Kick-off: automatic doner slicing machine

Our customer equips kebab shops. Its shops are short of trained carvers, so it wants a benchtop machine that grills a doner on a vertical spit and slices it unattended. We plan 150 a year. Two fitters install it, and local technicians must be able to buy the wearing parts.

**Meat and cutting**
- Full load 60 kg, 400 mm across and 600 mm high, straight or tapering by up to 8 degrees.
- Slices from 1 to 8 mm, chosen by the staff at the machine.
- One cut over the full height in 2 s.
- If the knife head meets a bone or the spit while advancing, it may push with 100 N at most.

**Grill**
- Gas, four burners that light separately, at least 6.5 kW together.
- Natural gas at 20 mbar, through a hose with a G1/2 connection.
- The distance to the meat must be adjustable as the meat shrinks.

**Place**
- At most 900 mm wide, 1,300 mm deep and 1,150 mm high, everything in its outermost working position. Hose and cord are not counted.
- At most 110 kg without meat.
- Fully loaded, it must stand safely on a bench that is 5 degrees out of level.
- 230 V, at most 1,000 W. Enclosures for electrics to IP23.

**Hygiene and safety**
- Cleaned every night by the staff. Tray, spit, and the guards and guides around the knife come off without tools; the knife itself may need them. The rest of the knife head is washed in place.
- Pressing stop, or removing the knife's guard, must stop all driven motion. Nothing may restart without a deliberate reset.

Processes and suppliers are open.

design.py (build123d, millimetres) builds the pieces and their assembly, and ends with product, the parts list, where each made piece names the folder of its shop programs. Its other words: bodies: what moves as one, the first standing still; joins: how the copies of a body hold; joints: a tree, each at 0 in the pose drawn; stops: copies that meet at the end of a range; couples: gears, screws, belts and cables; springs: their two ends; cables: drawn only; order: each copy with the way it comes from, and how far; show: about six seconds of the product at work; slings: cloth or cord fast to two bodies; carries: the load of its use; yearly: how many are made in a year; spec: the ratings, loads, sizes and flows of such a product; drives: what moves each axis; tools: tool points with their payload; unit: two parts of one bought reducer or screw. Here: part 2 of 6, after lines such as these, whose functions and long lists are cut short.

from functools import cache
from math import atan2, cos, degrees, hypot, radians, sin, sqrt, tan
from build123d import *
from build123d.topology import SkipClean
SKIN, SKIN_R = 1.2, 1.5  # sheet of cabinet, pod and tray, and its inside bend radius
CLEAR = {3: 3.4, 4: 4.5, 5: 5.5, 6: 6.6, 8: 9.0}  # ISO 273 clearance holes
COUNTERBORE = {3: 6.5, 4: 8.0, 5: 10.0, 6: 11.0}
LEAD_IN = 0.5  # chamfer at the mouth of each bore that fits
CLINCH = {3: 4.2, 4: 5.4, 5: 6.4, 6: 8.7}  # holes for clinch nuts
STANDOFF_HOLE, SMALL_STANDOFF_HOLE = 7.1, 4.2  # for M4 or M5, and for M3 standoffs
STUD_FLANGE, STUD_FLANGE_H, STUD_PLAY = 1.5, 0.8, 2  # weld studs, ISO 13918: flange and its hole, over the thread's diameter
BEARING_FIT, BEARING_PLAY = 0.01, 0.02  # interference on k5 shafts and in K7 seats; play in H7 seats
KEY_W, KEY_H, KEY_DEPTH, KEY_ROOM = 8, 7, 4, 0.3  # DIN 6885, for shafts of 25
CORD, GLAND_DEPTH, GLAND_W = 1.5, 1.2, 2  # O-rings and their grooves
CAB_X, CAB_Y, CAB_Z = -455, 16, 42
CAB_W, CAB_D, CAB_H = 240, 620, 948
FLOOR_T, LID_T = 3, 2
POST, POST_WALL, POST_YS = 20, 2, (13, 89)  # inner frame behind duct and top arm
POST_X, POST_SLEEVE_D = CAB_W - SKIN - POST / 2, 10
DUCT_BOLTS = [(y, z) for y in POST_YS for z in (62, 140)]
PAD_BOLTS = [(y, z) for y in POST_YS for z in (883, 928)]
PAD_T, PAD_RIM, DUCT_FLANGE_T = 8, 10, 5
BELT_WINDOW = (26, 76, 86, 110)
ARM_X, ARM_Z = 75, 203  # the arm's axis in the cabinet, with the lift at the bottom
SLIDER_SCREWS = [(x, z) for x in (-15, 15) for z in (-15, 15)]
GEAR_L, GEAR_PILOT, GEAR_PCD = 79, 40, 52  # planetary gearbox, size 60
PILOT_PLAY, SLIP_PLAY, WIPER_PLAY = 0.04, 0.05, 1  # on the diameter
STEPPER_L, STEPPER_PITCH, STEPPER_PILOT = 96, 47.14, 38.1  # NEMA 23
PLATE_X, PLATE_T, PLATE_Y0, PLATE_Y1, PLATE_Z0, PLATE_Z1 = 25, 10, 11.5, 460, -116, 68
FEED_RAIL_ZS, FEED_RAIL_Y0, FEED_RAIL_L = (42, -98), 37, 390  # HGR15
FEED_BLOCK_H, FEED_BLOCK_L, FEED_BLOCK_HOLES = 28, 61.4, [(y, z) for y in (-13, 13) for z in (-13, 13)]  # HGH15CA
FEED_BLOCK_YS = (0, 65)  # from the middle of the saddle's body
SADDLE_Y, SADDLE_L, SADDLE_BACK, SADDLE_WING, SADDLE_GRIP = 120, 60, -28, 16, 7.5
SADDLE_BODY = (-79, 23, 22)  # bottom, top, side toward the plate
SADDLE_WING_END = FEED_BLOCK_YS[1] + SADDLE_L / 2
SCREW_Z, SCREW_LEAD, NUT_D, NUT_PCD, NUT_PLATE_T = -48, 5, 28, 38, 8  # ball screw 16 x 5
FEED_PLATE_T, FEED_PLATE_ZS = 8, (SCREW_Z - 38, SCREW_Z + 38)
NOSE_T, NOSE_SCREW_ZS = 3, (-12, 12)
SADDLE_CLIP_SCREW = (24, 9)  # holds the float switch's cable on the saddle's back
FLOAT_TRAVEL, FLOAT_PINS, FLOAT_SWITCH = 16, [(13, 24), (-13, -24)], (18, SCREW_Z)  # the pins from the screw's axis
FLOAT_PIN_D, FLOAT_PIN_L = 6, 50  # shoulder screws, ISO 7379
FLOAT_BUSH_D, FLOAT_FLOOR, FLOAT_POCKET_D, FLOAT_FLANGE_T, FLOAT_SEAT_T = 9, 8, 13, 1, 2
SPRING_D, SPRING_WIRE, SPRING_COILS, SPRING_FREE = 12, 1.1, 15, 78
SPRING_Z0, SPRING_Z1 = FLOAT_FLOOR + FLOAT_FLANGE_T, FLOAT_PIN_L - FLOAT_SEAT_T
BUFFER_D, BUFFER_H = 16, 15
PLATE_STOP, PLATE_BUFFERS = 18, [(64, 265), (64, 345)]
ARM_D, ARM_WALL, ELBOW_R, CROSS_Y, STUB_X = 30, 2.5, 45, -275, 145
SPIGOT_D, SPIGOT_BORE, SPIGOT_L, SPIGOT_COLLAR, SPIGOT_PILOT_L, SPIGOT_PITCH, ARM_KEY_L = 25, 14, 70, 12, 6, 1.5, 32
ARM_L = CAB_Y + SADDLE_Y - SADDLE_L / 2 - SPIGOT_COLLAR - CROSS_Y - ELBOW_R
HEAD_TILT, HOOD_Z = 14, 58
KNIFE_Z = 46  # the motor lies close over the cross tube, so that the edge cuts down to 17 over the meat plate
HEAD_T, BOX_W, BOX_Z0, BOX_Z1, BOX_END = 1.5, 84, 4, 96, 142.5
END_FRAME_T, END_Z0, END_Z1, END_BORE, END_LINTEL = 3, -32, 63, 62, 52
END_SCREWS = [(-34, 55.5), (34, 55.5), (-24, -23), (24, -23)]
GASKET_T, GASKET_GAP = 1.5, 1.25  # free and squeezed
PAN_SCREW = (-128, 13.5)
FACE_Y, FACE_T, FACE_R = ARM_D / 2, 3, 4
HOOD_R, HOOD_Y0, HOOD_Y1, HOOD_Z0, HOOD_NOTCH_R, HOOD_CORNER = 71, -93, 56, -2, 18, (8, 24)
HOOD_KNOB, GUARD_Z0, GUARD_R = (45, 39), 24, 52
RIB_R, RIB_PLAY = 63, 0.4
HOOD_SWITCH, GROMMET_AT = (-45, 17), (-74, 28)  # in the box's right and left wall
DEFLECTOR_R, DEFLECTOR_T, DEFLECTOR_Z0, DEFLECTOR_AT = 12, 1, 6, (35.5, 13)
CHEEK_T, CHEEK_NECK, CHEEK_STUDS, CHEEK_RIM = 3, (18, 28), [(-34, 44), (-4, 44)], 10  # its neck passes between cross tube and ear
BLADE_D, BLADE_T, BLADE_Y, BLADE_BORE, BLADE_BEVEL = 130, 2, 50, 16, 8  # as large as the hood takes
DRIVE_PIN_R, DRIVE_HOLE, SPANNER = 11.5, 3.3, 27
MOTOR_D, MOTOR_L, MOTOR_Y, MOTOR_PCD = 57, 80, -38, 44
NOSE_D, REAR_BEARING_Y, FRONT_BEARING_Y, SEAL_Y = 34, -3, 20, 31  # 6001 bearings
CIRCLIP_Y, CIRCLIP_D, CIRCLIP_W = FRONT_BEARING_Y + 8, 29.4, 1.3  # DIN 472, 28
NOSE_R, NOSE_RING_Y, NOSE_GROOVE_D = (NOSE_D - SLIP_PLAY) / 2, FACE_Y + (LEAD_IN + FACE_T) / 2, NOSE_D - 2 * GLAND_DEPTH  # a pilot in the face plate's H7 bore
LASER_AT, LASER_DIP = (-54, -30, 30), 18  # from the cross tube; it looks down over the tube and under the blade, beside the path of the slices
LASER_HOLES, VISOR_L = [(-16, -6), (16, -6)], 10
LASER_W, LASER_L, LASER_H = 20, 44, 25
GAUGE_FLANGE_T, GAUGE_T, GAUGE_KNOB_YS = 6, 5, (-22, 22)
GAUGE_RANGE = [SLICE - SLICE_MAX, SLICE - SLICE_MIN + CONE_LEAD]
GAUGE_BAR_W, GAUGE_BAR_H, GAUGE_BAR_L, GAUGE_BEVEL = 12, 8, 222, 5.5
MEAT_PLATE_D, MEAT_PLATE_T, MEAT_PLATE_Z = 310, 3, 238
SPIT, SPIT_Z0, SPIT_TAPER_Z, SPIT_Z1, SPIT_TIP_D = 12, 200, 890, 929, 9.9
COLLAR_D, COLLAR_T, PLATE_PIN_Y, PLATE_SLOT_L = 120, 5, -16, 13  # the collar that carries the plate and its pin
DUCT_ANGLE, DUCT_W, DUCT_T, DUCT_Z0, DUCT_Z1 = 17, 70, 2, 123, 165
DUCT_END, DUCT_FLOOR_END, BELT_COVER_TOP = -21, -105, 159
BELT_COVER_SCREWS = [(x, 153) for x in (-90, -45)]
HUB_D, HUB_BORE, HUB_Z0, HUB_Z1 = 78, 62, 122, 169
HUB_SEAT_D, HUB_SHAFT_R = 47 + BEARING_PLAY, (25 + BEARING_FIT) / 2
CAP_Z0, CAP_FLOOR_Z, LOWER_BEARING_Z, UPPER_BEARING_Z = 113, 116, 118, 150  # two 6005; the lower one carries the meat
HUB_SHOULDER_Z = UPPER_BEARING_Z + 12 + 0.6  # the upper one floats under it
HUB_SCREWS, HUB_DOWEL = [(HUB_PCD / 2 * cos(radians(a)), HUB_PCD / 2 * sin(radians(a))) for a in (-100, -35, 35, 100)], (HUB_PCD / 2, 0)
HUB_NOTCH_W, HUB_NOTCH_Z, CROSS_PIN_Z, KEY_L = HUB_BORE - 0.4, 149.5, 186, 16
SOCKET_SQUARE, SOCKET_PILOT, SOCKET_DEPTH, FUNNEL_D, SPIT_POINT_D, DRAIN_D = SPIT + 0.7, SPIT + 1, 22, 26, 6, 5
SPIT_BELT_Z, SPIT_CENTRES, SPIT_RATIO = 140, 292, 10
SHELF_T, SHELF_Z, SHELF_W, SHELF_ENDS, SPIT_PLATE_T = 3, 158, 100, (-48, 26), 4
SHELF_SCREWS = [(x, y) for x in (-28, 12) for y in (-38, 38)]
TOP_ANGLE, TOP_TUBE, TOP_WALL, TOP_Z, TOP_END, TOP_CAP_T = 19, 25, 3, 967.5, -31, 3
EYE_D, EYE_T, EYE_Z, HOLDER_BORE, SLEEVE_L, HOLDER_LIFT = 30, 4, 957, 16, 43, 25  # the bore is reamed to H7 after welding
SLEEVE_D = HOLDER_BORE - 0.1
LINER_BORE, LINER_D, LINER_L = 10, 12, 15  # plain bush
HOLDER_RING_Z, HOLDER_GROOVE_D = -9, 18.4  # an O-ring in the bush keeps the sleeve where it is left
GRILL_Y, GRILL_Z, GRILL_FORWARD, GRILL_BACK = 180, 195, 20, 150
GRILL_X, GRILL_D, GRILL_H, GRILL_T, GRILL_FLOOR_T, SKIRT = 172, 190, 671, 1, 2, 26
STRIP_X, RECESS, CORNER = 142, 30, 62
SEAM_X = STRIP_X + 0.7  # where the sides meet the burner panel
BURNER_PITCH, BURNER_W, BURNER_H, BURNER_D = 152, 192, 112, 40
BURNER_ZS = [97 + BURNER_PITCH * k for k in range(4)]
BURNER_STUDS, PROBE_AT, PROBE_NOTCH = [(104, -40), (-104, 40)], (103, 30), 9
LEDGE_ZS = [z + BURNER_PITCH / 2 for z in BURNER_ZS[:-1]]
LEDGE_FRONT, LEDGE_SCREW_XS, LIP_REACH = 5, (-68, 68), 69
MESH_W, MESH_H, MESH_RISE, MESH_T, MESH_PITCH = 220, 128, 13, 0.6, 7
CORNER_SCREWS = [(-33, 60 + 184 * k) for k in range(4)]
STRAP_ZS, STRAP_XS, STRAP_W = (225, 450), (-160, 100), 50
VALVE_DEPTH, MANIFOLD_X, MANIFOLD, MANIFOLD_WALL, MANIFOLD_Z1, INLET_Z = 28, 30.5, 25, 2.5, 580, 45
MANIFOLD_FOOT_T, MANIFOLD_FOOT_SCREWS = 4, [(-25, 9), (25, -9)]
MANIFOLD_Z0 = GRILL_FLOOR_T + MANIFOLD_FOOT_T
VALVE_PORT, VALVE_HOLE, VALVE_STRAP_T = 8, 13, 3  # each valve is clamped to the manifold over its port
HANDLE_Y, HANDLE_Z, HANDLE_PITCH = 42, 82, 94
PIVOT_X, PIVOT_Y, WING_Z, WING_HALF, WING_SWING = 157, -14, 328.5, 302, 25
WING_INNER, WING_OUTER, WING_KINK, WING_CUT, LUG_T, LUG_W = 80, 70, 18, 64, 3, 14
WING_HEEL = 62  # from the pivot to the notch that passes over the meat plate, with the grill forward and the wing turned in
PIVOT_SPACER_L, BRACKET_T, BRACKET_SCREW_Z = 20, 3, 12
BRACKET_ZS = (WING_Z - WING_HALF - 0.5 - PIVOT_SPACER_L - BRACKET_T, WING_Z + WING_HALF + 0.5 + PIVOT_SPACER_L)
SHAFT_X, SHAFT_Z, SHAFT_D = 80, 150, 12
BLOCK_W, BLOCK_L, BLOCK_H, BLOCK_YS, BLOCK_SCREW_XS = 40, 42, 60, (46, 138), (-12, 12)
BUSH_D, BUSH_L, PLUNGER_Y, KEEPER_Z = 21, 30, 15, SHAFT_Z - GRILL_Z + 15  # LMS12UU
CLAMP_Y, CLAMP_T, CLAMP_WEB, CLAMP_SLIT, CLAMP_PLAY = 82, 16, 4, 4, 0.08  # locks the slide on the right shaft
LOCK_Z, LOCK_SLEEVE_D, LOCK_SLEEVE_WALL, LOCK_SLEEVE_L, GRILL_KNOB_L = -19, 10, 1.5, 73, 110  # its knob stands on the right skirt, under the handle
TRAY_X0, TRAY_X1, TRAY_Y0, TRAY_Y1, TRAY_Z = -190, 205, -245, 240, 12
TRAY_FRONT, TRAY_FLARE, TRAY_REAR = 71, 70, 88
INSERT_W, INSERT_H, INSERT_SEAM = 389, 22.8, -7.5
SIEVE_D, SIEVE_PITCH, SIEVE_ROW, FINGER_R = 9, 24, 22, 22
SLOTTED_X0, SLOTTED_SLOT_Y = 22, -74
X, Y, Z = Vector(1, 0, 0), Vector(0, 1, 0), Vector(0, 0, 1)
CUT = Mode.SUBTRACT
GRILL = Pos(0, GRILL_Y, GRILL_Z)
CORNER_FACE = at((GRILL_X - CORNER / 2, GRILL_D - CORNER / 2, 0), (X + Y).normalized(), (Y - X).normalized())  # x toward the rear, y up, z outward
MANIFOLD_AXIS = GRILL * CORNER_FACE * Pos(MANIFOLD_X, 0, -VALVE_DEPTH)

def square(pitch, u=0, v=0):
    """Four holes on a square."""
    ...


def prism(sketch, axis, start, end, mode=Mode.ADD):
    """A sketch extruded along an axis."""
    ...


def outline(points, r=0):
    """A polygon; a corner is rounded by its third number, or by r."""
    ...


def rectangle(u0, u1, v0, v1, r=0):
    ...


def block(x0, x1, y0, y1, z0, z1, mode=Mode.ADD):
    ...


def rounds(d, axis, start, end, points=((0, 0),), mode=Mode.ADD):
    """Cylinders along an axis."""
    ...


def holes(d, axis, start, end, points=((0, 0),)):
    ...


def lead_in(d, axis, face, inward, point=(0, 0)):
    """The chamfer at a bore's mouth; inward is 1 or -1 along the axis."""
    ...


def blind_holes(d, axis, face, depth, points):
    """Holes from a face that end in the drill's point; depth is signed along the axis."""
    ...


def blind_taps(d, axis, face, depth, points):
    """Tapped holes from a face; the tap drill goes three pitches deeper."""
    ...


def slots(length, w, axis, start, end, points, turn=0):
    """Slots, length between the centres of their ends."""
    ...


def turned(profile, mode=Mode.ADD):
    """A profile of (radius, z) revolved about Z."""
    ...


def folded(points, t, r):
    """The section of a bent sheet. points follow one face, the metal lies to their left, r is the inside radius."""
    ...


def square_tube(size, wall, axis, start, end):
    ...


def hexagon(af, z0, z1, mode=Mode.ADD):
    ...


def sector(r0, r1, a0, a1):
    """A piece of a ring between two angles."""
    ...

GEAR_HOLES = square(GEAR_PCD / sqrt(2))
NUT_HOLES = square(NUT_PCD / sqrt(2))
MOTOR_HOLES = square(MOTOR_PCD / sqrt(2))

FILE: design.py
def make_nose_plate():
    """Carries the slider on the carriage's front end."""
    with BuildPart() as plate:
        prism(rectangle(-23, PLATE_X + PLATE_T + 1, -23, 23, 3), Y, -NOSE_T, 0)
        holes(ARM_D + 3, Y, -NOSE_T, 0)
        holes(SMALL_STANDOFF_HOLE, Y, -NOSE_T, 0, SLIDER_SCREWS)
        holes(CLEAR[4], Y, -NOSE_T, 0, [(PLATE_X + PLATE_T / 2, z) for z in NOSE_SCREW_ZS])
    return plate.part


# ------------------------------------------------------------------ feed
def make_feed_motor_plate():
    with BuildPart() as plate:
        prism(rectangle(-30, PLATE_X + PLATE_T, SCREW_Z - 46, SCREW_Z + 46, 4), Y, 0, FEED_PLATE_T)
        holes(STEPPER_PILOT + PILOT_PLAY, Y, 0, FEED_PLATE_T, [(0, SCREW_Z)])
        lead_in(STEPPER_PILOT + PILOT_PLAY, Y, FEED_PLATE_T, -1, (0, SCREW_Z))
        holes(4, Y, 0, FEED_PLATE_T, square(STEPPER_PITCH, 0, SCREW_Z))
        holes(CLEAR[5], Y, 0, FEED_PLATE_T, [(PLATE_X + PLATE_T / 2, z) for z in FEED_PLATE_ZS])
    return plate.part


SADDLE_SEAT = PLATE_X - FEED_BLOCK_H
SADDLE_ENDS = (FEED_RAIL_ZS[1] - 20, FEED_RAIL_ZS[0] + 20)
SADDLE_SCREWS = [(y0 + y, z0 + z) for z0 in FEED_RAIL_ZS for y0 in FEED_BLOCK_YS for y, z in FEED_BLOCK_HOLES]
KEYWAY_FLOOR, KEYWAY_TOP = SPIGOT_D / 2 - KEY_DEPTH, SPIGOT_D / 2 - KEY_DEPTH + KEY_H + KEY_ROOM


def make_saddle():
    """Rides on four blocks. It takes the arm's spigot in a keyed bore, and the float's springs in two pockets."""
    bottom, top, side = SADDLE_BODY
    front, rear = -SADDLE_L / 2, SADDLE_L / 2
    pins = [(x, SCREW_Z + z) for x, z in FLOAT_PINS]
    with BuildPart() as saddle:
        block(SADDLE_BACK, side, front, rear, bottom, top)
        for ends in ((SADDLE_ENDS[0], bottom), (top, SADDLE_ENDS[1])):
            block(SADDLE_SEAT - SADDLE_WING, SADDLE_SEAT, front, SADDLE_WING_END, *ends)
        holes(CLEAR[4], X, SADDLE_SEAT - SADDLE_WING, SADDLE_SEAT, SADDLE_SCREWS)
        holes(COUNTERBORE[4], X, SADDLE_SEAT - SADDLE_WING, SADDLE_SEAT - SADDLE_GRIP, SADDLE_SCREWS)
        holes(SPIGOT_D, Y, front, rear)
        lead_in(SPIGOT_D, Y, front, 1)
        block(-KEY_W / 2, KEY_W / 2, front, rear, 0, KEYWAY_TOP, CUT)
        holes(NUT_D + 1, Y, front, rear, [(0, SCREW_Z)])
        holes(FLOAT_POCKET_D, Y, front, rear - FLOAT_FLOOR, pins)
        holes(FLOAT_BUSH_D, Y, front, rear, pins)
        holes(8, X, SADDLE_BACK, 0, [FLOAT_SWITCH])  # M8 x 1
        blind_taps(4, X, SADDLE_BACK, 8, [SADDLE_CLIP_SCREW])
    return saddle.part


BUFFER_POST_L = ARM_Z + SADDLE_ENDS[0] + PLATE_STOP - BUFFER_H - FLOOR_T


def make_buffer_post():
    """Stands on the cabinet's floor, and carries a buffer that keeps the head off the meat plate."""
    with BuildPart() as post:
        rounds(BUFFER_D, Z, 0, BUFFER_POST_L)
        blind_taps(6, Z, 0, 16, [(0, 0)])
        blind_taps(6, Z, BUFFER_POST_L, -16, [(0, 0)])
    return post.part


def make_nut_plate():
    """Carries the ball nut and the float's pins. Origin on the screw's axis."""
    with BuildPart() as plate:
        prism(outline([(20, 30), (10, 30), (-20, 20), (-20, -30), (-10, -30), (20, -20)], 4), Y, 0, NUT_PLATE_T)
        holes(NUT_D + 0.3, Y, 0, NUT_PLATE_T)
        holes(5, Y, 0, NUT_PLATE_T, NUT_HOLES + FLOAT_PINS)
    return plate.part


STOP_SLEEVE_Z0 = SPRING_Z0 + FLOAT_TRAVEL
STOP_SLEEVE = [(4.5, STOP_SLEEVE_Z0), (4.5, SPRING_Z1), (SPRING_D / 2, SPRING_Z1), (SPRING_D / 2, FLOAT_PIN_L), (FLOAT_PIN_D / 2 + 0.1, FLOAT_PIN_L),
               (FLOAT_PIN_D / 2 + 0.1, STOP_SLEEVE_Z0)]


def make_stop_sleeve():
    """Seats and guides a spring, and ends the float before the coils close."""
    with BuildPart() as sleeve:
        turned(STOP_SLEEVE)
    return sleeve.part


def make_float_spring():
    with BuildPart() as spring:
        turned(ring(SPRING_D - 2 * SPRING_WIRE, SPRING_D, SPRING_Z1 - SPRING_Z0))
    return spring.part


# ------------------------------------------------------------------ arm
def make_arm_tube():
    with BuildPart() as tube:
        rounds(ARM_D, Y, 0, ARM_L)
        holes(ARM_D - 2 * ARM_WALL, Y, 0, ARM_L)
    return tube.part


SPIGOT_R, SPIGOT_PILOT_R, SPIGOT_Z0 = (SPIGOT_D - SLIP_PLAY) / 2, ARM_D / 2 - ARM_WALL - 0.2, -SPIGOT_COLLAR - SPIGOT_PILOT_L
ARM_SPIGOT = [(SPIGOT_PILOT_R - LEAD_IN, SPIGOT_Z0), (SPIGOT_PILOT_R, SPIGOT_Z0 + LEAD_IN), (SPIGOT_PILOT_R, -SPIGOT_COLLAR), (ARM_D / 2, -SPIGOT_COLLAR),
              (ARM_D / 2, 0), (SPIGOT_R, 0), (SPIGOT_R, SPIGOT_L - 1), (SPIGOT_R - 1, SPIGOT_L), (SPIGOT_BORE / 2, SPIGOT_L), (SPIGOT_BORE / 2, SPIGOT_Z0)]
ARM_KEYWAY_Z, SPIGOT_THREAD_Z = SADDLE_L - ARM_KEY_L + KEY_W / 2, SADDLE_L - 2 * SPIGOT_PITCH


def make_arm_spigot():
    """Welded to the arm's end. Its key goes in from behind, and a lock nut draws its collar against the saddle."""
    with BuildPart() as spigot:
        turned(ARM_SPIGOT)
        slots(SPIGOT_L, KEY_W, X, KEYWAY_FLOOR, ARM_D / 2, [(0, ARM_KEYWAY_Z + SPIGOT_L / 2)], 90)
    return spigot.part


CROSS_X0 = CAB_X + ARM_X + ELBOW_R
CABLE_SLOT_X, CABLE_SLOT_L, CABLE_SLOT_W, CABLE_SLOT_TURN = 6, 52, 14, 40


def make_cross_tube():
    """Runs through the head and ends as the stub for the gauge; the cables leave it inside the head."""
    with BuildPart() as tube:
        rounds(ARM_D, X, CROSS_X0, STUB_X)
        holes(ARM_D - 2 * ARM_WALL, X, CROSS_X0, STUB_X)
        slots(CABLE_SLOT_L, CABLE_SLOT_W, Z, 0, ARM_D, [(CABLE_SLOT_X, 0)])
    return tube.part


# ------------------------------------------------------------------ knife head
def box_end(z):
    """The head's y at which its upright end face passes height z."""
    return (z * sin(radians(HEAD_TILT)) - BOX_END) / cos(radians(HEAD_TILT))


def make_head_box():
    x, top = BOX_W / 2, box_end(BOX_Z1)
    with BuildPart() as box:
        prism(folded([(x, BOX_Z0), (x, BOX_Z1), (-x, BOX_Z1), (-x, BOX_Z0)], HEAD_T, HEAD_T), Y, box_end(BOX_Z0), FACE_Y)
        prism(outline([(box_end(BOX_Z0), BOX_Z0), (top, BOX_Z1 - 3 * HEAD_T), (top, BOX_Z1), (box_end(BOX_Z0), BOX_Z1)]), X, -x, x, CUT)
        holes(ARM_D + 0.2, X, -x, x)
        block(-x, x, 0, FACE_Y, 0, 8, CUT)
        holes(CLINCH[3], X, -x, x, [PAN_SCREW])
        holes(12.3, X, 0, x, [HOOD_SWITCH])
        holes(9, X, -x, 0, [GROMMET_AT])
    return box.part


def make_head_pan():
    """The box's floor, welded tight all round."""
    x, top = BOX_W / 2 - HEAD_T, BOX_Z0 + HEAD_T
    with BuildPart() as pan:
        block(-x, x, box_end(top) + END_FRAME_T / cos(radians(HEAD_TILT)), -sqrt((ARM_D / 2) ** 2 - BOX_Z0 ** 2), BOX_Z0, top)
    return pan.part


def end_opening():
    """The motor and its plug go in through it."""
    axis = (KNIFE_Z - (BOX_END - END_FRAME_T / 2) * sin(radians(HEAD_TILT))) / cos(radians(HEAD_TILT))
    with BuildSketch() as opening:
        with Locations((0, axis)):
            Circle(END_BORE / 2)
        add(outline([(END_BORE / 2, axis), (END_BORE / 2, END_LINTEL, 10), (-END_BORE / 2, END_LINTEL, 10), (-END_BORE / 2, axis)]))
    return opening.sketch


END_OUTLINE = [(-BOX_W / 2, END_Z0, 5), (BOX_W / 2, END_Z0, 2), (BOX_W / 2, END_Z1, 3), (-BOX_W / 2, END_Z1, 3)]


def make_end_frame():
    """Origin on the cross tube's level, in the end face."""
    x = BOX_W / 2 - HEAD_T
    with BuildPart() as frame:
        prism(rectangle(-x, x, END_Z0 + 1, END_Z1 - HEAD_T, 2), Y, 0, END_FRAME_T)
        prism(end_opening(), Y, 0, END_FRAME_T, CUT)
        holes(3, Y, 0, END_FRAME_T, END_SCREWS)
    return frame.part


def make_end_gasket():
    with BuildPart() as gasket:
        prism(outline(END_OUTLINE), Y, -GASKET_T, 0)
        prism(end_opening(), Y, -GASKET_T, 0, CUT)
        holes(CLEAR[3], Y, -GASKET_T, 0, END_SCREWS)
    return gasket.part


def make_end_cover():
    with BuildPart() as cover:
        prism(outline(END_OUTLINE), Y, -HEAD_T, 0)
        holes(CLEAR[3], Y, -HEAD_T, 0, END_SCREWS)
    return cover.part


def make_face_plate():
    """Closes the box, carries the spindle in a bored seat and, on two ears, the hood."""
    x, (ear_y, ear_z), waist = HOOD_R - HEAD_T, HOOD_KNOB, 58
    with BuildPart() as plate:
        with BuildSketch() as disc:
            with Locations((0, HOOD_Z)):
                Circle(x - 0.3)
            add(rectangle(-x, x, -x, HOOD_Z - 4), mode=CUT)
            add(rectangle(-waist, waist, ear_z, HOOD_Z))
            add(rectangle(-BOX_W / 2, BOX_W / 2, 0, HOOD_Z))
        prism(disc.sketch, Y, FACE_Y, FACE_Y + FACE_T)
        prism(folded([(-x, ear_y + 8), (-x, FACE_Y), (x, FACE_Y), (x, ear_y + 8)], FACE_T, FACE_R), Z, ear_z - 9, ear_z + 9)
        holes(NOSE_D, Y, FACE_Y, FACE_Y + FACE_T, [(0, KNIFE_Z)])
        lead_in(NOSE_D, Y, FACE_Y, 1, (0, KNIFE_Z))
        holes(CLEAR[4], Y, FACE_Y, FACE_Y + FACE_T, [(u, KNIFE_Z + v) for u, v in MOTOR_HOLES])
        holes(CLINCH[5], X, -x, x, [HOOD_KNOB])
    return plate.part


def make_deflector():
    """Takes the slice off the blade's back and turns it down between gauge bar and cross tube."""
    (y, z), r = DEFLECTOR_AT, DEFLECTOR_R + DEFLECTOR_T
    with BuildPart() as deflector:
        with BuildSketch() as section:
            with Locations(DEFLECTOR_AT):
                add(sector(DEFLECTOR_R, r, 0, 180))
            add(rectangle(y - r, y - DEFLECTOR_R, DEFLECTOR_Z0, z))
        prism(section.sketch, X, -BOX_W / 2, BOX_W / 2)
    return deflector.part


def make_deflector_cheek():
    """Holds the deflector clear of face plate and blade. With hood, gauge and two knurled nuts off, both draw out sideways to be washed."""
    (rear, z), (front, _), (under, over) = *CHEEK_STUDS, CHEEK_NECK
    r, bottom = DEFLECTOR_R + DEFLECTOR_T, DEFLECTOR_Z0 - 1
    back, lip = DEFLECTOR_AT[0] - r - 1, DEFLECTOR_AT[0] + r
    with BuildPart() as cheek:
        prism(outline([(lip, bottom), (lip, over, DEFLECTOR_R), (front + CHEEK_RIM, over), (front + CHEEK_RIM, z + CHEEK_RIM, 8), (rear - CHEEK_RIM, z + CHEEK_RIM, 8),
                       (rear - CHEEK_RIM, z - CHEEK_RIM, 8), (-ARM_D / 2, under, 8), (back, under), (back, bottom)], 3), X, 0, CHEEK_T)
        holes(5 + STUD_PLAY, X, 0, CHEEK_T, CHEEK_STUDS)
    return cheek.part


def arch(r, z0, z=HOOD_Z):
    """A half circle about the height z, on straight legs."""
    with BuildSketch() as sketch:
        with BuildLine():
            ThreePointArc((r, z), (0, z + r), (-r, z))
            Polyline((-r, z), (-r, z0), (r, z0), (r, z))
        make_face()
    return sketch.sketch


def make_hood():
    with BuildPart() as hood:
        prism(arch(HOOD_R, HOOD_Z0), Y, HOOD_Y0, HOOD_Y1)
        prism(arch(HOOD_R - HEAD_T, HOOD_Z0), Y, HOOD_Y0, HOOD_Y1, CUT)
        prism(outline([(HOOD_Y0, HOOD_Z0), (HOOD_Y0 + 30, HOOD_Z0), (HOOD_Y0, HOOD_Z0 + 20)]), X, -HOOD_R, HOOD_R, CUT)
        prism(outline([(HOOD_Y1, HOOD_Z0), (HOOD_Y1, HOOD_Z0 + HOOD_CORNER[1]), (HOOD_Y1 - HOOD_CORNER[0], HOOD_Z0)]), X, -HOOD_R, HOOD_R, CUT)
        slots(10, 2 * HOOD_NOTCH_R, X, -HOOD_R, HOOD_R, [(0, -3)], 90)
        holes(CLEAR[5], X, -HOOD_R, HOOD_R, [HOOD_KNOB])
    return hood.part


def make_hood_rib():
    """Two of them straddle the face plate, and keep the guard off the edge while the knobs are out."""
    with BuildPart() as rib:
        prism(sector(RIB_R, HOOD_R - HEAD_T, 10, 170), Y, 0, HEAD_T)
    return rib.part


def make_blade_guard():
    """Covers the edge above the part that cuts, and is open in the middle to clear a cone of 10 degrees."""
    with BuildPart() as guard:
        prism(arch(HOOD_R - HEAD_T, GUARD_Z0), Y, -HEAD_T, 0)
        prism(arch(GUARD_R, GUARD_Z0, KNIFE_Z), Y, -HEAD_T, 0, CUT)
    return guard.part


BLADE_EDGE = [(BLADE_D / 2 - BLADE_BEVEL, 0), (BLADE_D / 2, BLADE_T)]


def make_blade():
    """Ground flat on both faces; the bevel runs right out into the front face, and the edge is honed."""
    with BuildPart() as blade:
        turned([(BLADE_BORE / 2, 0), *BLADE_EDGE, (BLADE_BORE / 2, BLADE_T)])
        holes(DRIVE_HOLE, Z, 0, BLADE_T, [(DRIVE_PIN_R, 0)])
    return blade.part


# Profiles of turned pieces are (radius, z): up the outside, then down the bore.
KNIFE_SEAT_R, SPINDLE_R = (28 - BEARING_FIT) / 2, (12 + BEARING_FIT) / 2
SPINDLE_HOUSING = [(MOTOR_D / 2 - 0.5, MOTOR_Y), (MOTOR_D / 2, MOTOR_Y + 0.5), (MOTOR_D / 2, FACE_Y), (NOSE_R, FACE_Y), (NOSE_R, SEAL_Y + 6.5),
                   (NOSE_R - 0.5, SEAL_Y + 7), (14.5, SEAL_Y + 7), (KNIFE_SEAT_R, SEAL_Y + 6.5), (KNIFE_SEAT_R, REAR_BEARING_Y), (12.5, REAR_BEARING_Y),
                   (12.5, MOTOR_Y + 0.5), (13, MOTOR_Y)]
SPINDLE = [(0, -17), (3.5, -17), (4, -16.5), (4, REAR_BEARING_Y), (5.5, REAR_BEARING_Y), (SPINDLE_R, REAR_BEARING_Y + 0.5),
           (SPINDLE_R, FRONT_BEARING_Y + 8), (7.5, FRONT_BEARING_Y + 8),
           (8, FRONT_BEARING_Y + 9), (8, BLADE_Y - 6), (15, BLADE_Y - 6), (15, BLADE_Y), (BLADE_BORE / 2 - 0.03, BLADE_Y), (BLADE_BORE / 2 - 0.03, BLADE_Y + 1.4),
           (BLADE_BORE / 2 - 0.4, BLADE_Y + 1.8), (0, BLADE_Y + 1.8)]
BLADE_THREAD_L, BLADE_SCREW_H, RELIEF_D, RELIEF_W = 16, 3.5, 6.2, 2.5
BLADE_SCREW = [(0, -13), (3.2, -13), (4, -12.2), (4, 0), (15, 0), (15, 1.5), (12, BLADE_SCREW_H), (0, BLADE_SCREW_H)]
BLADE_SCREW_HOLES = [(-7.5, 0), (7.5, 0)]
SPACER_L = FRONT_BEARING_Y - REAR_BEARING_Y - 8


def ring(inside, outside, length):
    return [(outside / 2, 0), (outside / 2, length), (inside / 2, length), (inside / 2, 0)]


INNER_SPACER, OUTER_SPACER, PIVOT_SPACER = ring(12.1, 16, SPACER_L), ring(24, 27.9, SPACER_L), ring(5.3, 9, PIVOT_SPACER_L)
POST_SLEEVE_L = POST - POST_WALL
POST_SLEEVE = ring(CLEAR[6], POST_SLEEVE_D - 0.1, POST_SLEEVE_L)


def make_spindle_housing():
    with BuildPart() as housing:
        turned(SPINDLE_HOUSING)
        turned([(r, NOSE_RING_Y - GLAND_W / 2 + z) for r, z in ring(NOSE_GROOVE_D, NOSE_D, GLAND_W)], CUT)
        holes(CIRCLIP_D, Z, CIRCLIP_Y, CIRCLIP_Y + CIRCLIP_W)
        holes(CLEAR[4], Z, MOTOR_Y, FACE_Y, MOTOR_HOLES)
        holes(6, Y, 0, MOTOR_D, [(0, -10), (0, -26)])  # for the key of the coupling's set screws
    return housing.part


def make_spindle():
    with BuildPart() as spindle:
        turned(SPINDLE)
        blind_taps(8, Z, BLADE_Y + 1.8, -BLADE_THREAD_L, [(0, 0)])
        holes(3, Z, BLADE_Y - 6, BLADE_Y, [(DRIVE_PIN_R, 0)])
        for side in (-1, 1):  # a spanner holds it by these flats while the blade is changed
            block(-15, 15, side * SPANNER / 2, side * 15, BLADE_Y - 6, BLADE_Y, CUT)
    return spindle.part


def make_blade_screw():
    """Flat, to clear the meat; a pin spanner turns it. The blade runs anticlockwise as the meat sees it, so rubbing tightens the screw."""
    with BuildPart() as screw:
        turned(BLADE_SCREW)
        turned([(r, z - RELIEF_W) for r, z in ring(RELIEF_D, 9, RELIEF_W)], CUT)
        holes(4, Z, 0, BLADE_SCREW_H, BLADE_SCREW_HOLES)
    return screw.part


def make_inner_spacer():
    with BuildPart() as spacer:
        turned(INNER_SPACER)
    return spacer.part


def make_outer_spacer():
    with BuildPart() as spacer:
        turned(OUTER_SPACER)
    return spacer.part


def make_laser_bracket():
    """Welded to the box's left wall."""
    side, roof, front = -LASER_W / 2, LASER_H / 2 + 2, LASER_L / 2
    with BuildPart() as bracket:
        prism(folded([(side, -LASER_H / 2), (side, roof), (-LASER_AT[0] - BOX_W / 2, roof)], HEAD_T, HEAD_T), Y, -front, front + VISOR_L)
        block(side - HEAD_T, side, front, front + VISOR_L, -LASER_H / 2, -2, CUT)
        holes(CLEAR[3], X, side - HEAD_T, side, LASER_HOLES)
    return bracket.part


def make_gauge_flange():
    with BuildPart() as flange:
        with BuildSketch() as oval:
            Circle(ARM_D / 2)
            SlotCenterToCenter(GAUGE_KNOB_YS[1] - GAUGE_KNOB_YS[0], 14)
        prism(oval.sketch, X, 0, GAUGE_FLANGE_T)
        holes(6, X, 0, GAUGE_FLANGE_T, [(y, 0) for y in GAUGE_KNOB_YS])
    return flange.part


def make_gauge_plate():
    """Slides on its two knobs to set the thickest slice that the knife can take."""
    back, forward = GAUGE_RANGE
    with BuildPart() as plate:
        prism(outline([(-57, -15, 14), (64, -15, 3), (64, -3, 3), (45, 21, 3), (-57, 21, 18)]), X, 0, GAUGE_T)
        slots(forward - back - 0.4, 6.4, X, 0, GAUGE_T, [(y - (back + forward) / 2, 0) for y in GAUGE_KNOB_YS])
    return plate.part


def make_gauge_bar():
    """Runs just ahead of the blade's edge; its bevel opens the way for the slice. Origin on its lower front corner."""
    with BuildPart() as bar:
        block(-GAUGE_BAR_L, 0, -GAUGE_BAR_W, 0, 0, GAUGE_BAR_H)
        chamfer(bar.edges().filter_by(Axis.X).group_by(Axis.Z)[-1].sort_by(Axis.Y)[-1], GAUGE_BEVEL)
    return bar.part

# ------------------------------------------------------------------ spit
HUB = [(HUB_D / 2, HUB_Z0), (HUB_D / 2, HUB_Z1 - 1), (HUB_D / 2 - 1, HUB_Z1), (20.5, HUB_Z1), (20, HUB_Z1 - 0.5), (20, HUB_Z1 - 5), (18.5, HUB_Z1 - 5),
       (18.5, HUB_SHOULDER_Z), (HUB_SEAT_D / 2, HUB_SHOULDER_Z), (HUB_SEAT_D / 2, UPPER_BEARING_Z + 0.5), (24, UPPER_BEARING_Z),
       (HUB_BORE / 2, UPPER_BEARING_Z),
       (HUB_BORE / 2, HUB_Z0 + 0.5), (HUB_BORE / 2 + 0.5, HUB_Z0)]
HUB_CAP = [(0, CAP_Z0), (27, CAP_Z0), (28, CAP_Z0 + 1), (28, HUB_Z0 - 6), (HUB_D / 2, HUB_Z0 - 6), (HUB_D / 2, HUB_Z0), (HUB_BORE / 2 - 0.03, HUB_Z0),
           (HUB_BORE / 2 - 0.03, LOWER_BEARING_Z + 11.5), (HUB_BORE / 2 - 0.5, LOWER_BEARING_Z + 12), (24, LOWER_BEARING_Z + 12),
           (HUB_SEAT_D / 2, LOWER_BEARING_Z + 11.5),
           (HUB_SEAT_D / 2, LOWER_BEARING_Z), (20.5, LOWER_BEARING_Z), (20.5, CAP_FLOOR_Z), (0, CAP_FLOOR_Z)]
HUB_SHAFT = [(0, LOWER_BEARING_Z - 0.5), (12, LOWER_BEARING_Z - 0.5), (HUB_SHAFT_R, LOWER_BEARING_Z), (HUB_SHAFT_R, UPPER_BEARING_Z - 1.5), (15.5, UPPER_BEARING_Z - 1.5),
             (15.5, UPPER_BEARING_Z), (HUB_SHAFT_R, UPPER_BEARING_Z), (HUB_SHAFT_R, SPIT_Z0 - 1), (11.5, SPIT_Z0), (0, SPIT_Z0)]
SOCKET = [(27, HUB_Z1 + 1), (27, HUB_Z1 + 3), (18, HUB_Z1 + 7), (18, SPIT_Z0 + SOCKET_DEPTH - 1), (17, SPIT_Z0 + SOCKET_DEPTH),
          (FUNNEL_D / 2, SPIT_Z0 + SOCKET_DEPTH), (SOCKET_PILOT / 2, SPIT_Z0 + SOCKET_DEPTH - (FUNNEL_D - SOCKET_PILOT) / 2),
          (SOCKET_PILOT / 2, SPIT_Z0), (HUB_SHAFT_R + SLIP_PLAY / 2, SPIT_Z0), (HUB_SHAFT_R + SLIP_PLAY / 2, HUB_Z1 + 1.5), (13, HUB_Z1 + 1)]
SPIT_POINT = [(SPIT_POINT_D / 2, SPIT_Z0), (SPIT * 0.75, SPIT_Z0 + SPIT * 0.75 - SPIT_POINT_D / 2)]
SPIT_TIP = [(SPIT * 0.75, SPIT_TAPER_Z), (SPIT_TIP_D / 2, SPIT_TAPER_Z + 14), (SPIT_TIP_D / 2, SPIT_Z1 - 2), (SPIT_TIP_D / 2 - 2, SPIT_Z1)]
HOLDER_BUSH = [(10.5, -14), (11, -13.5), (11, 0), (9.5, 0), (9.5, EYE_T), (HOLDER_BORE / 2 + 0.4, EYE_T), (HOLDER_BORE / 2, EYE_T - 0.4),
               (HOLDER_BORE / 2, -14)]
HOLDER_SLEEVE = [(SLEEVE_D / 2 - 0.4, -SLEEVE_L), (SLEEVE_D / 2, 0.4 - SLEEVE_L), (SLEEVE_D / 2, 0), (12, 0), (12, 9), (10, 11), (0, 11), (0, LINER_L - SLEEVE_L),
                 (LINER_D / 2, LINER_L - SLEEVE_L), (LINER_D / 2, 0.4 - SLEEVE_L), (LINER_D / 2 + 0.4, -SLEEVE_L)]


def make_hub():
    """The belt's notch is open at the bottom, so that the belt goes round the pulley from below."""
    with BuildPart() as hub:
        turned(HUB)
        block(-HUB_D, 0, -HUB_NOTCH_W / 2, HUB_NOTCH_W / 2, HUB_Z0, HUB_NOTCH_Z, CUT)
        blind_taps(4, Z, HUB_Z0, 12, HUB_SCREWS)
        blind_holes(4, Z, HUB_Z0, 10, [HUB_DOWEL])
    return hub.part


def make_hub_cap():
    with BuildPart() as cap:
        turned(HUB_CAP)
        holes(CLEAR[4], Z, HUB_Z0 - 6, HUB_Z0, HUB_SCREWS)
        holes(4.1, Z, HUB_Z0 - 6, HUB_Z0, [HUB_DOWEL])
    return cap.part


KEY_Z = SPIT_BELT_Z - 1


def make_hub_shaft():
    with BuildPart() as shaft:
        turned(HUB_SHAFT)
        slots(KEY_L - KEY_W, KEY_W, X, 12.5 - KEY_DEPTH, 13, [(0, KEY_Z)], 90)
        holes(6, X, -13, 13, [(0, CROSS_PIN_Z)])
    return shaft.part


def make_spit_socket():
    """Its funnel finds the spit's point and its square drives it; it drains, and throws the fat clear of the seal."""
    with BuildPart() as socket:
        turned(SOCKET)
        block(-SOCKET_SQUARE / 2, SOCKET_SQUARE / 2, -SOCKET_SQUARE / 2, SOCKET_SQUARE / 2, SPIT_Z0, SPIT_Z0 + SOCKET_DEPTH, CUT)
        holes(6, X, -18, 18, [(0, CROSS_PIN_Z)])
        holes(DRAIN_D, Y, 0, 18, [(0, SPIT_Z0 + DRAIN_D / 2 + 0.5)])
    return socket.part


def make_spit():
    """It is set into the socket leaning, with its tip beside the holder, and then stood up."""
    with BuildPart() as spit:
        block(-SPIT / 2, SPIT / 2, -SPIT / 2, SPIT / 2, SPIT_Z0, SPIT_Z1)
        turned([*SPIT_POINT, (SPIT * 0.75, SPIT_Z0)], CUT)
        turned([*SPIT_TIP, (SPIT, SPIT_Z1), (SPIT, SPIT_TAPER_Z)], CUT)
    return spit.part


def make_spit_collar():
    with BuildPart() as collar:
        rounds(COLLAR_D, Z, -COLLAR_T, 0)
        block(-SPIT / 2 - 0.15, SPIT / 2 + 0.15, -SPIT / 2 - 0.15, SPIT / 2 + 0.15, -COLLAR_T, 0, CUT)
        holes(4, Z, -COLLAR_T, 0, [(0, PLATE_PIN_Y)])
    return collar.part


def make_meat_plate():
    """Goes on from the side by its long slot; the short one drops over the collar's pin, which keeps it on."""
    half = SPIT / 2 + 0.25
    with BuildPart() as plate:
        rounds(MEAT_PLATE_D, Z, 0, MEAT_PLATE_T)
        block(-half, half, -half, MEAT_PLATE_D, 0, MEAT_PLATE_T, CUT)
        slots(PLATE_SLOT_L, 4.4, Z, 0, MEAT_PLATE_T, [(0, PLATE_PIN_Y - PLATE_SLOT_L / 2)], 90)
    return plate.part


def duct_end(y):
    """The duct's x at which it meets its flange."""
    return (CAB_X + CAB_W + DUCT_FLANGE_T - y * sin(radians(DUCT_ANGLE))) / cos(radians(DUCT_ANGLE))


def make_duct():
    y, flat = DUCT_W / 2, DUCT_W / 2 - 2 * DUCT_T - 1
    with BuildPart() as duct:
        prism(folded([(y, DUCT_Z0 + DUCT_T), (y, DUCT_Z1), (-y, DUCT_Z1), (-y, DUCT_Z0 + DUCT_T)], DUCT_T, DUCT_T), X, duct_end(flat), DUCT_END)
        prism(outline([(duct_end(flat), flat), (duct_end(-y), -flat), (duct_end(-y), -y), (duct_end(flat), -y)]), Z, DUCT_Z0, DUCT_Z1, CUT)
        holes(HUB_D + 0.2, Z, DUCT_Z1 - DUCT_T, DUCT_Z1)
        block(-sqrt((HUB_D / 2 + 0.1) ** 2 - flat ** 2), 0, -y, y, DUCT_Z1 - 3 * DUCT_T, DUCT_Z1, CUT)
        holes(CLINCH[4], Y, -y, y, BELT_COVER_SCREWS)
    return duct.part


def make_duct_floor():
    y = DUCT_W / 2
    with BuildPart() as floor:
        prism(outline([(duct_end(y), y), (duct_end(-y), -y), (DUCT_FLOOR_END, -y), (DUCT_FLOOR_END, y)]), Z, 0, DUCT_T)
    return floor.part


def make_belt_cover():
    """Closes the duct's underside next to the hub, where the belt is changed."""
    y, z = DUCT_W / 2 + HEAD_T, HUB_Z0
    with BuildPart() as cover:
        prism(folded([(-y, BELT_COVER_TOP), (-y, z), (y, z), (y, BELT_COVER_TOP)], HEAD_T, HEAD_T), X, DUCT_FLOOR_END + 0.5, DUCT_END - 4)
        holes(HUB_D + 0.4, Z, z, z + HEAD_T)
        holes(CLEAR[4], Y, -y, y, BELT_COVER_SCREWS)
    return cover.part


def make_duct_flange():
    (y0, z0), (y1, z1) = DUCT_BOLTS[0], DUCT_BOLTS[-1]
    with BuildPart() as flange:
        prism(rectangle(y0 - PAD_RIM, y1 + PAD_RIM, z0 - PAD_RIM, z1 + PAD_RIM, 5), X, 0, DUCT_FLANGE_T)
        prism(rectangle(*BELT_WINDOW, 4), X, 0, DUCT_FLANGE_T, CUT)
        holes(CLEAR[6], X, 0, DUCT_FLANGE_T, DUCT_BOLTS)
    return flange.part


SHELF_FOOT = CAB_Z + FLOOR_T - SHELF_Z


def make_shelf_leg():
    with BuildPart() as leg:
        block(*SHELF_ENDS, 0, SHELF_T, SHELF_FOOT, -SHELF_T)
    return leg.part


def make_motor_shelf():
    y = SHELF_W / 2
    with BuildPart() as shelf:
        prism(folded([(y, SHELF_FOOT), (y, 0), (-y, 0)], SHELF_T, 4), X, *SHELF_ENDS)
        prism(rectangle(-30, 40, -27, 27, 5), Z, -SHELF_T, 0, CUT)
        holes(CLINCH[5], Z, -SHELF_T, 0, SHELF_SCREWS)
    return shelf.part


def make_spit_motor_plate():
    """Its slots tension the spit belt."""
    with BuildPart() as plate:
        prism(rectangle(-42, 26, -46, 46, 5), Z, 0, SPIT_PLATE_T)
        holes(GEAR_PILOT + 0.3, Z, 0, SPIT_PLATE_T)
        holes(CLEAR[5], Z, 0, SPIT_PLATE_T, GEAR_HOLES)
        slots(6, CLEAR[5], Z, 0, SPIT_PLATE_T, SHELF_SCREWS)
    return plate.part


def make_top_pad():
    (y0, z0), (y1, z1) = PAD_BOLTS[0], PAD_BOLTS[-1]
    with BuildPart() as pad:
        prism(rectangle(y0 - PAD_RIM, y1 + PAD_RIM, z0 - PAD_RIM, z1 + PAD_RIM + 2, 2), X, 0, PAD_T)
    return pad.part


TOP_ROOT = (CAB_X + CAB_W + PAD_T) / cos(radians(TOP_ANGLE))


def make_top_arm():
    with BuildPart() as arm:
        square_tube(TOP_TUBE, TOP_WALL, X, TOP_ROOT - TOP_TUBE, TOP_END)
        split(bisect_by=Plane((TOP_ROOT, 0, 0), z_dir=(cos(radians(TOP_ANGLE)), sin(radians(TOP_ANGLE)), 0)))
    return arm.part


def make_top_cap():
    with BuildPart() as cap:
        prism(rectangle(-TOP_TUBE / 2, TOP_TUBE / 2, -TOP_TUBE / 2, TOP_TUBE / 2, 4), X, 0, TOP_CAP_T)
    return cap.part


def make_eye():
    with BuildPart() as eye:
        rounds(EYE_D, Z, 0, EYE_T)
        block(TOP_END + TOP_CAP_T, 0, -11, 11, 0, EYE_T)
        holes(19.2, Z, 0, EYE_T)
    return eye.part


def make_holder_bush():
    with BuildPart() as bush:
        turned(HOLDER_BUSH)
        holes(HOLDER_GROOVE_D, Z, HOLDER_RING_Z - GLAND_W / 2, HOLDER_RING_Z + GLAND_W / 2)
    return bush.part


def make_holder_sleeve():
    """Lifted by its knurled head to free the spit."""
    with BuildPart() as sleeve:
        turned(HOLDER_SLEEVE)
    return sleeve.part


# ------------------------------------------------------------------ grill
SIDE_Y = GRILL_D - CORNER  # where the right side turns into the valve corner
BRACKET_SCREW_ZS = [z + BRACKET_SCREW_Z for z in BRACKET_ZS]


def make_grill_right_side():
    with BuildPart() as side:
        prism(folded([(SEAM_X, 0), (GRILL_X, 0), (GRILL_X, SIDE_Y), (GRILL_X - 13, SIDE_Y + 13)], GRILL_T, GRILL_T), Z, -SKIRT, GRILL_H)
        block(0, GRILL_X, 0, 4, -SKIRT, 0, CUT)
        block(0, GRILL_X, SIDE_Y - 4, GRILL_D, -SKIRT, 0, CUT)
        holes(CLINCH[4], Y, 0, GRILL_T, [(PIVOT_X, z) for z in BRACKET_SCREW_ZS])
        holes(CLEAR[6], X, GRILL_X - GRILL_T, GRILL_X, [(HANDLE_Y, HANDLE_Z + z) for z in (-HANDLE_PITCH / 2, HANDLE_PITCH / 2)])
        slots(SKIRT, LOCK_SLEEVE_D + 1, X, GRILL_X - GRILL_T, GRILL_X, [(CLAMP_Y, LOCK_Z - SKIRT / 2)], 90)
        with Locations(*[CORNER_FACE * Pos(*p) for p in CORNER_SCREWS]):
            Cylinder(CLINCH[4] / 2, 4 * GRILL_T, mode=CUT)
    return side.part


def make_grill_left_side():
    rear = GRILL_D + GRILL_T
    with BuildPart() as side:
        prism(folded([(22 - GRILL_X, rear), (-GRILL_X, rear), (-GRILL_X, 0), (-SEAM_X, 0)], GRILL_T, GRILL_T), Z, -SKIRT, GRILL_H)
        block(-GRILL_X, 0, 0, 4, -SKIRT, 0, CUT)
        block(-GRILL_X, 0, rear - 4, rear, -SKIRT, 0, CUT)
        holes(CLINCH[4], Y, 0, GRILL_T, [(-PIVOT_X, z) for z in BRACKET_SCREW_ZS])
        holes(CLINCH[4], Y, GRILL_D, rear, [(STRAP_XS[0], z) for z in STRAP_ZS])
    return side.part


FOOT_HOLES = [tuple((GRILL.inverse() * MANIFOLD_AXIS * Pos(x, 0, z)).position)[:2] for x, z in MANIFOLD_FOOT_SCREWS]


def make_grill_floor():
    x = GRILL_X - GRILL_T
    with BuildPart() as floor:
        prism(outline([(-x, GRILL_T), (x, GRILL_T), (x, SIDE_Y - 0.5), (x - CORNER - 0.5, GRILL_D), (-x, GRILL_D)], 2), Z, 0, GRILL_FLOOR_T)
        holes(CLEAR[5], Z, 0, GRILL_FLOOR_T, [(x0 + dx, y) for x0 in (-SHAFT_X, SHAFT_X) for dx in BLOCK_SCREW_XS for y in BLOCK_YS])
        holes(CLEAR[5], Z, 0, GRILL_FLOOR_T, [(SHAFT_X + BLOCK_SCREW_XS[0], CLAMP_Y), *FOOT_HOLES])
    return floor.part


def make_grill_top():
    back = STRIP_X - RECESS
    with BuildPart() as top:
        prism(outline([(-GRILL_X, 0), (-STRIP_X, 0), (-back, RECESS), (back, RECESS), (STRIP_X, 0), (GRILL_X, 0), (GRILL_X, SIDE_Y + 1),
                       (GRILL_X - CORNER, GRILL_D + GRILL_T), (-GRILL_X, GRILL_D + GRILL_T)], 2), Z, 0, GRILL_T)
        slots(50, 8, Z, 0, GRILL_T, [(20 * k, 110) for k in range(-5, 6)], 90)  # flue
    return top.part


def make_burner_panel():
    back, faces = STRIP_X - RECESS, (RECESS, RECESS + GRILL_T)
    with BuildPart() as panel:
        prism(folded([(-STRIP_X, 0), (-back, RECESS), (back, RECESS), (STRIP_X, 0)], GRILL_T, GRILL_T), Z, GRILL_FLOOR_T, GRILL_H)
        for z in BURNER_ZS:
            prism(rectangle(-BURNER_W / 2, BURNER_W / 2, z - BURNER_H / 2, z + BURNER_H / 2, 3), Y, *faces, CUT)
            slots(BURNER_W / 4, PROBE_NOTCH, Y, *faces, [(PROBE_AT[0] - BURNER_W / 8, z + PROBE_AT[1])])  # for the thermocouple
        holes(STANDOFF_HOLE, Y, *faces, [(x, z) for z in LEDGE_ZS for x in LEDGE_SCREW_XS])
    return panel.part


def make_ledge():
    back, front = RECESS - 2.5, LEDGE_FRONT + 3.5
    with BuildPart() as ledge:
        prism(folded([(back, 15), (LEDGE_FRONT, 8.5), (LEDGE_FRONT, -8.5), (back, -15)], GRILL_T, GRILL_T), X, front - STRIP_X + 1, STRIP_X - front - 1)
        for side in (-1, 1):
            prism(outline([(side * (STRIP_X - front - 1), front), (side * (STRIP_X - RECESS - 1), RECESS), (side * STRIP_X, RECESS)]), Z, -16, 16, CUT)
        holes(CLEAR[4], Y, LEDGE_FRONT, LEDGE_FRONT + GRILL_T, [(x, 0) for x in LEDGE_SCREW_XS])
    return ledge.part


def make_mesh_lip():
    """Over the top mesh and, upside down, under the bottom one."""
    with BuildPart() as lip:
        prism(folded([(-13, -2), (0, 2), (0, 16)], GRILL_T, GRILL_T), X, -MESH_W / 2, MESH_W / 2)
    return lip.part


def make_valve_panel():
    """The rear right corner; it comes off with valves and manifold."""
    with BuildPart() as panel:
        prism(folded([(GRILL_X - CORNER - 20, GRILL_D), (GRILL_X - CORNER, GRILL_D), (GRILL_X - 1, SIDE_Y + 1)], GRILL_T, GRILL_T), Z, 0, GRILL_H)
        with Locations(*[CORNER_FACE * Pos(0, z) for z in BURNER_ZS]):
            Cylinder(VALVE_HOLE / 2, 4 * GRILL_T, mode=CUT)
        with Locations(*[CORNER_FACE * Pos(*p) for p in CORNER_SCREWS]):
            Cylinder(CLEAR[4] / 2, 4 * GRILL_T, mode=CUT)
        holes(CLINCH[4], Y, GRILL_D, GRILL_D + GRILL_T, [(STRAP_XS[1], z) for z in STRAP_ZS])
    return panel.part


def make_rear_strap():
    with BuildPart() as strap:
        prism(rectangle(STRAP_XS[0] - 9, STRAP_XS[1] + 9, -STRAP_W / 2, STRAP_W / 2, 3), Y, 0, HEAD_T)
        holes(CLEAR[4], Y, 0, HEAD_T, [(x, 0) for x in STRAP_XS])
    return strap.part


def make_manifold():
    with BuildPart() as tube:
        square_tube(MANIFOLD, MANIFOLD_WALL, Y, MANIFOLD_Z0, MANIFOLD_Z1)
        holes(VALVE_PORT, X, -MANIFOLD, 0, [(z, 0) for z in BURNER_ZS])
        holes(13, X, 0, MANIFOLD, [(INLET_Z, 0)])
    return tube.part


def make_manifold_foot():
    """Closes the manifold's lower end and is screwed to the grill's floor, so that the hose loads no valve."""
    with BuildPart() as foot:
        prism(outline([(-32, 16), (20, 16), (32, 0), (32, -16), (-20, -16), (-32, 0)], 4), Y, GRILL_FLOOR_T, MANIFOLD_Z0)
        holes(5, Y, GRILL_FLOOR_T, MANIFOLD_Z0, MANIFOLD_FOOT_SCREWS)
    return foot.part


def make_manifold_cap():
    with BuildPart() as cap:
        prism(rectangle(-MANIFOLD / 2, MANIFOLD / 2, -MANIFOLD / 2, MANIFOLD / 2, 4), Z, 0, TOP_CAP_T)
    return cap.part


INLET_D, INLET_L, INLET_THREAD_L = 20.955, 66, 16  # G1/2, ISO 228, for a flexible gas hose that follows the grill
INLET_AF, INLET_HEX = 24, (32, 46)  # a spanner holds it against the hose's nut
INLET = [(8.5, 0), (INLET_D / 2, 2), (INLET_D / 2, INLET_HEX[0]), (0.6 * INLET_AF, INLET_HEX[0]), (0.6 * INLET_AF, INLET_HEX[1]), (INLET_D / 2, INLET_HEX[1]),
         (INLET_D / 2, INLET_L - 1.5), (INLET_D / 2 - 1.5, INLET_L), (6.5, INLET_L), (6.5, 0)]


def make_gas_inlet():
    with BuildPart() as inlet:
        turned(INLET)
        hexagon(INLET_AF, 0, INLET_L, Mode.INTERSECT)
    return inlet.part


def make_slide_clamp():
    """Its left jaw is screwed to the grill's floor."""
    z, faces = SHAFT_Z - GRILL_Z, (-CLAMP_T / 2, CLAMP_T / 2)
    with BuildPart() as clamp:
        block(-BLOCK_W / 2, BLOCK_W / 2, *faces, z - SHAFT_D / 2 - CLAMP_WEB, 0)
        holes(SHAFT_D + CLAMP_PLAY, Y, *faces, [(0, z)])
        block(-CLAMP_SLIT / 2, CLAMP_SLIT / 2, *faces, z, 0, CUT)
        holes(CLEAR[6], X, 0, BLOCK_W / 2, [(0, LOCK_Z)])
        holes(6, X, -BLOCK_W / 2, 0, [(0, LOCK_Z)])
        blind_taps(5, Z, 0, -11.5, [(BLOCK_SCREW_XS[0], 0)])
    return clamp.part


def make_lock_sleeve():
    """Carries the knob's push from the skirt to the clamp."""
    with BuildPart() as tube:
        rounds(LOCK_SLEEVE_D, X, 0, LOCK_SLEEVE_L)
        holes(LOCK_SLEEVE_D - 2 * LOCK_SLEEVE_WALL, X, 0, LOCK_SLEEVE_L)
    return tube.part


def make_bush_block():
    """Origin in the middle of the face under the grill."""
    z = SHAFT_Z - GRILL_Z
    with BuildPart() as pillow:
        block(-BLOCK_W / 2, BLOCK_W / 2, -BLOCK_L / 2, BLOCK_L / 2, -BLOCK_H, 0)
        holes(SHAFT_D + 1, Y, -BLOCK_L / 2, BLOCK_L / 2, [(0, z)])
        holes(BUSH_D, Y, -BLOCK_L / 2, BUSH_L - BLOCK_L / 2, [(0, z)])
        lead_in(BUSH_D, Y, -BLOCK_L / 2, 1, (0, z))
        blind_taps(5, Z, 0, -13, [(x, 0) for x in BLOCK_SCREW_XS])
        blind_taps(4, Y, -BLOCK_L / 2, 10, [(0, KEEPER_Z)])
        holes(6, Z, -BLOCK_H, z, [(0, PLUNGER_Y)])
    return pillow.part


def make_wing(side=1):
    """Origin on the pivot, at half height."""
    x, kink = LUG_W / 2, radians(WING_KINK)
    tip = (x - WING_OUTER * sin(kink), -WING_INNER - WING_OUTER * cos(kink))
    with BuildPart() as wing:
        prism(folded([(x, -1), (x, -WING_INNER), tip], GRILL_T, GRILL_T), Z, -WING_HALF, WING_HALF)
        block(-WING_INNER, WING_INNER, -2 * WING_INNER, -WING_HEEL, -WING_HALF, WING_CUT - WING_HALF, CUT)
        fillet(wing.edges().filter_by(lambda e: e.length < 1.1 * GRILL_T and e.center().Y < tip[1] + 1), 12)
        if side < 0:
            mirror(about=Plane.YZ, mode=Mode.REPLACE)
    return wing.part


def make_right_wing():
    return make_wing(1)


def make_left_wing():
    return make_wing(-1)


def make_wing_lug():
    """The corners of its tail meet the grill at both ends of the swing."""
    x, swing = LUG_W / 2, radians(WING_SWING)
    tail = (-PIVOT_Y - 13 * sin(swing)) / cos(swing)
    with BuildPart() as lug:
        prism(outline([(-x, -42, 6), (x, -42), (x, 0), (13, tail - 3), (13, tail), (-13, tail), (-13, tail - 3), (-x, 0)]), Z, -LUG_T / 2, LUG_T / 2)
        holes(5.3, Z, -LUG_T / 2, LUG_T / 2)
    return lug.part


def make_wing_bracket():
    with BuildPart() as bracket:
        prism(folded([(PIVOT_Y - 11, 0), (0, 0), (0, 20)], BRACKET_T, BRACKET_T), X, -13, 13)
        fillet(bracket.edges().filter_by(Axis.Z).group_by(Axis.Y)[0], 10)
        holes(5.3, Z, 0, BRACKET_T, [(0, PIVOT_Y)])
        holes(CLEAR[4], Y, -BRACKET_T, 0, [(0, BRACKET_SCREW_Z)])
    return bracket.part


def make_pivot_spacer():
    with BuildPart() as spacer:
        turned(PIVOT_SPACER)
    return spacer.part


# ------------------------------------------------------------------ tray
TRAY_HALF = (TRAY_X1 - TRAY_X0) / 2
TRAY_LINE = [(TRAY_Y0 - TRAY_FLARE, TRAY_FRONT + TRAY_FLARE), (TRAY_Y0, TRAY_FRONT), (TRAY_Y0, 0), (TRAY_Y1, 0), (TRAY_Y1, TRAY_REAR)]
TRAY_LIP = (TRAY_LINE[0][0] + SKIN / sqrt(2), TRAY_LINE[0][1] + SKIN / sqrt(2))


def make_tray():
    with BuildPart() as tray:
        prism(folded(TRAY_LINE, SKIN, SKIN_R), X, SKIN - TRAY_HALF, TRAY_HALF - SKIN)
    return tray.part


def make_tray_right_side():
    with BuildPart() as side:
        prism(outline([*TRAY_LINE, TRAY_LIP]), X, 0, SKIN)
    return side.part


def make_tray_left_side():
    """Cut down to pass under the belt duct."""
    with BuildPart() as side:
        prism(outline([*TRAY_LINE, (-20, TRAY_REAR, 20), (-70, TRAY_REAR + 30, 20), TRAY_LIP]), X, 0, SKIN)
    return side.part


def sieve(y0, y1, first_row, finger):
    """A perforated insert that stands on its two side flanges."""
    x = INSERT_W / 2
    rows = [first_row + SIEVE_ROW * k for k in range(10)]
    spots = [(SIEVE_PITCH * (i - 7 + k % 2 / 2), y) for k, y in enumerate(rows) for i in range(15 - k % 2)]
    with BuildPart() as insert:
        prism(folded([(x, 0), (x, INSERT_H), (-x, INSERT_H), (-x, 0)], SKIN, SKIN_R), Y, y0, y1)
        holes(SIEVE_D, Z, INSERT_H - SKIN, INSERT_H, [p for p in spots if not finger or hypot(p[0], p[1] - y0) > FINGER_R + SIEVE_D + 2])
        if finger:
            holes(2 * FINGER_R, Z, INSERT_H - SKIN, INSERT_H, [(0, y0)])
    return insert.part


def make_front_insert():
    return sieve(TRAY_Y0 + 4, INSERT_SEAM - 0.5, INSERT_SEAM - 18 - 9 * SIEVE_ROW, False)


def make_rear_insert():
    return sieve(INSERT_SEAM + 0.5, TRAY_Y1 - 4, INSERT_SEAM + 21, True)


def make_slotted_cover():
    with BuildPart() as cover:
        prism(rectangle(SLOTTED_X0, TRAY_X1 - 4, TRAY_Y0 + 6, INSERT_SEAM - 1, 4), Z, 0, SKIN)
        slots(126, 5, Z, 0, SKIN, [((SLOTTED_X0 + TRAY_X1 - 4) / 2, SLOTTED_SLOT_Y)])
    return cover.part


# ------------------------------------------------------------------ standard parts
CAP_HEADS = {3: (5.5, 2.5), 4: (7, 3), 5: (8.5, 4), 6: (10, 5), 8: (13, 6)}
BUTTON_HEADS = {3: (5.7, 1.65, 2), 4: (7.6, 2.2, 2.5), 5: (9.5, 2.75, 3), 6: (10.5, 3.3, 4)}
LOCK_NUTS = {4: (7, 3.2, 5), 5: (8, 4.7, 6.2), 6: (10, 5.2, 7)}
CLINCH_BODIES = {3: (6.3, 1.5), 4: (7.9, 2), 5: (8.7, 2), 6: (11, 4)}
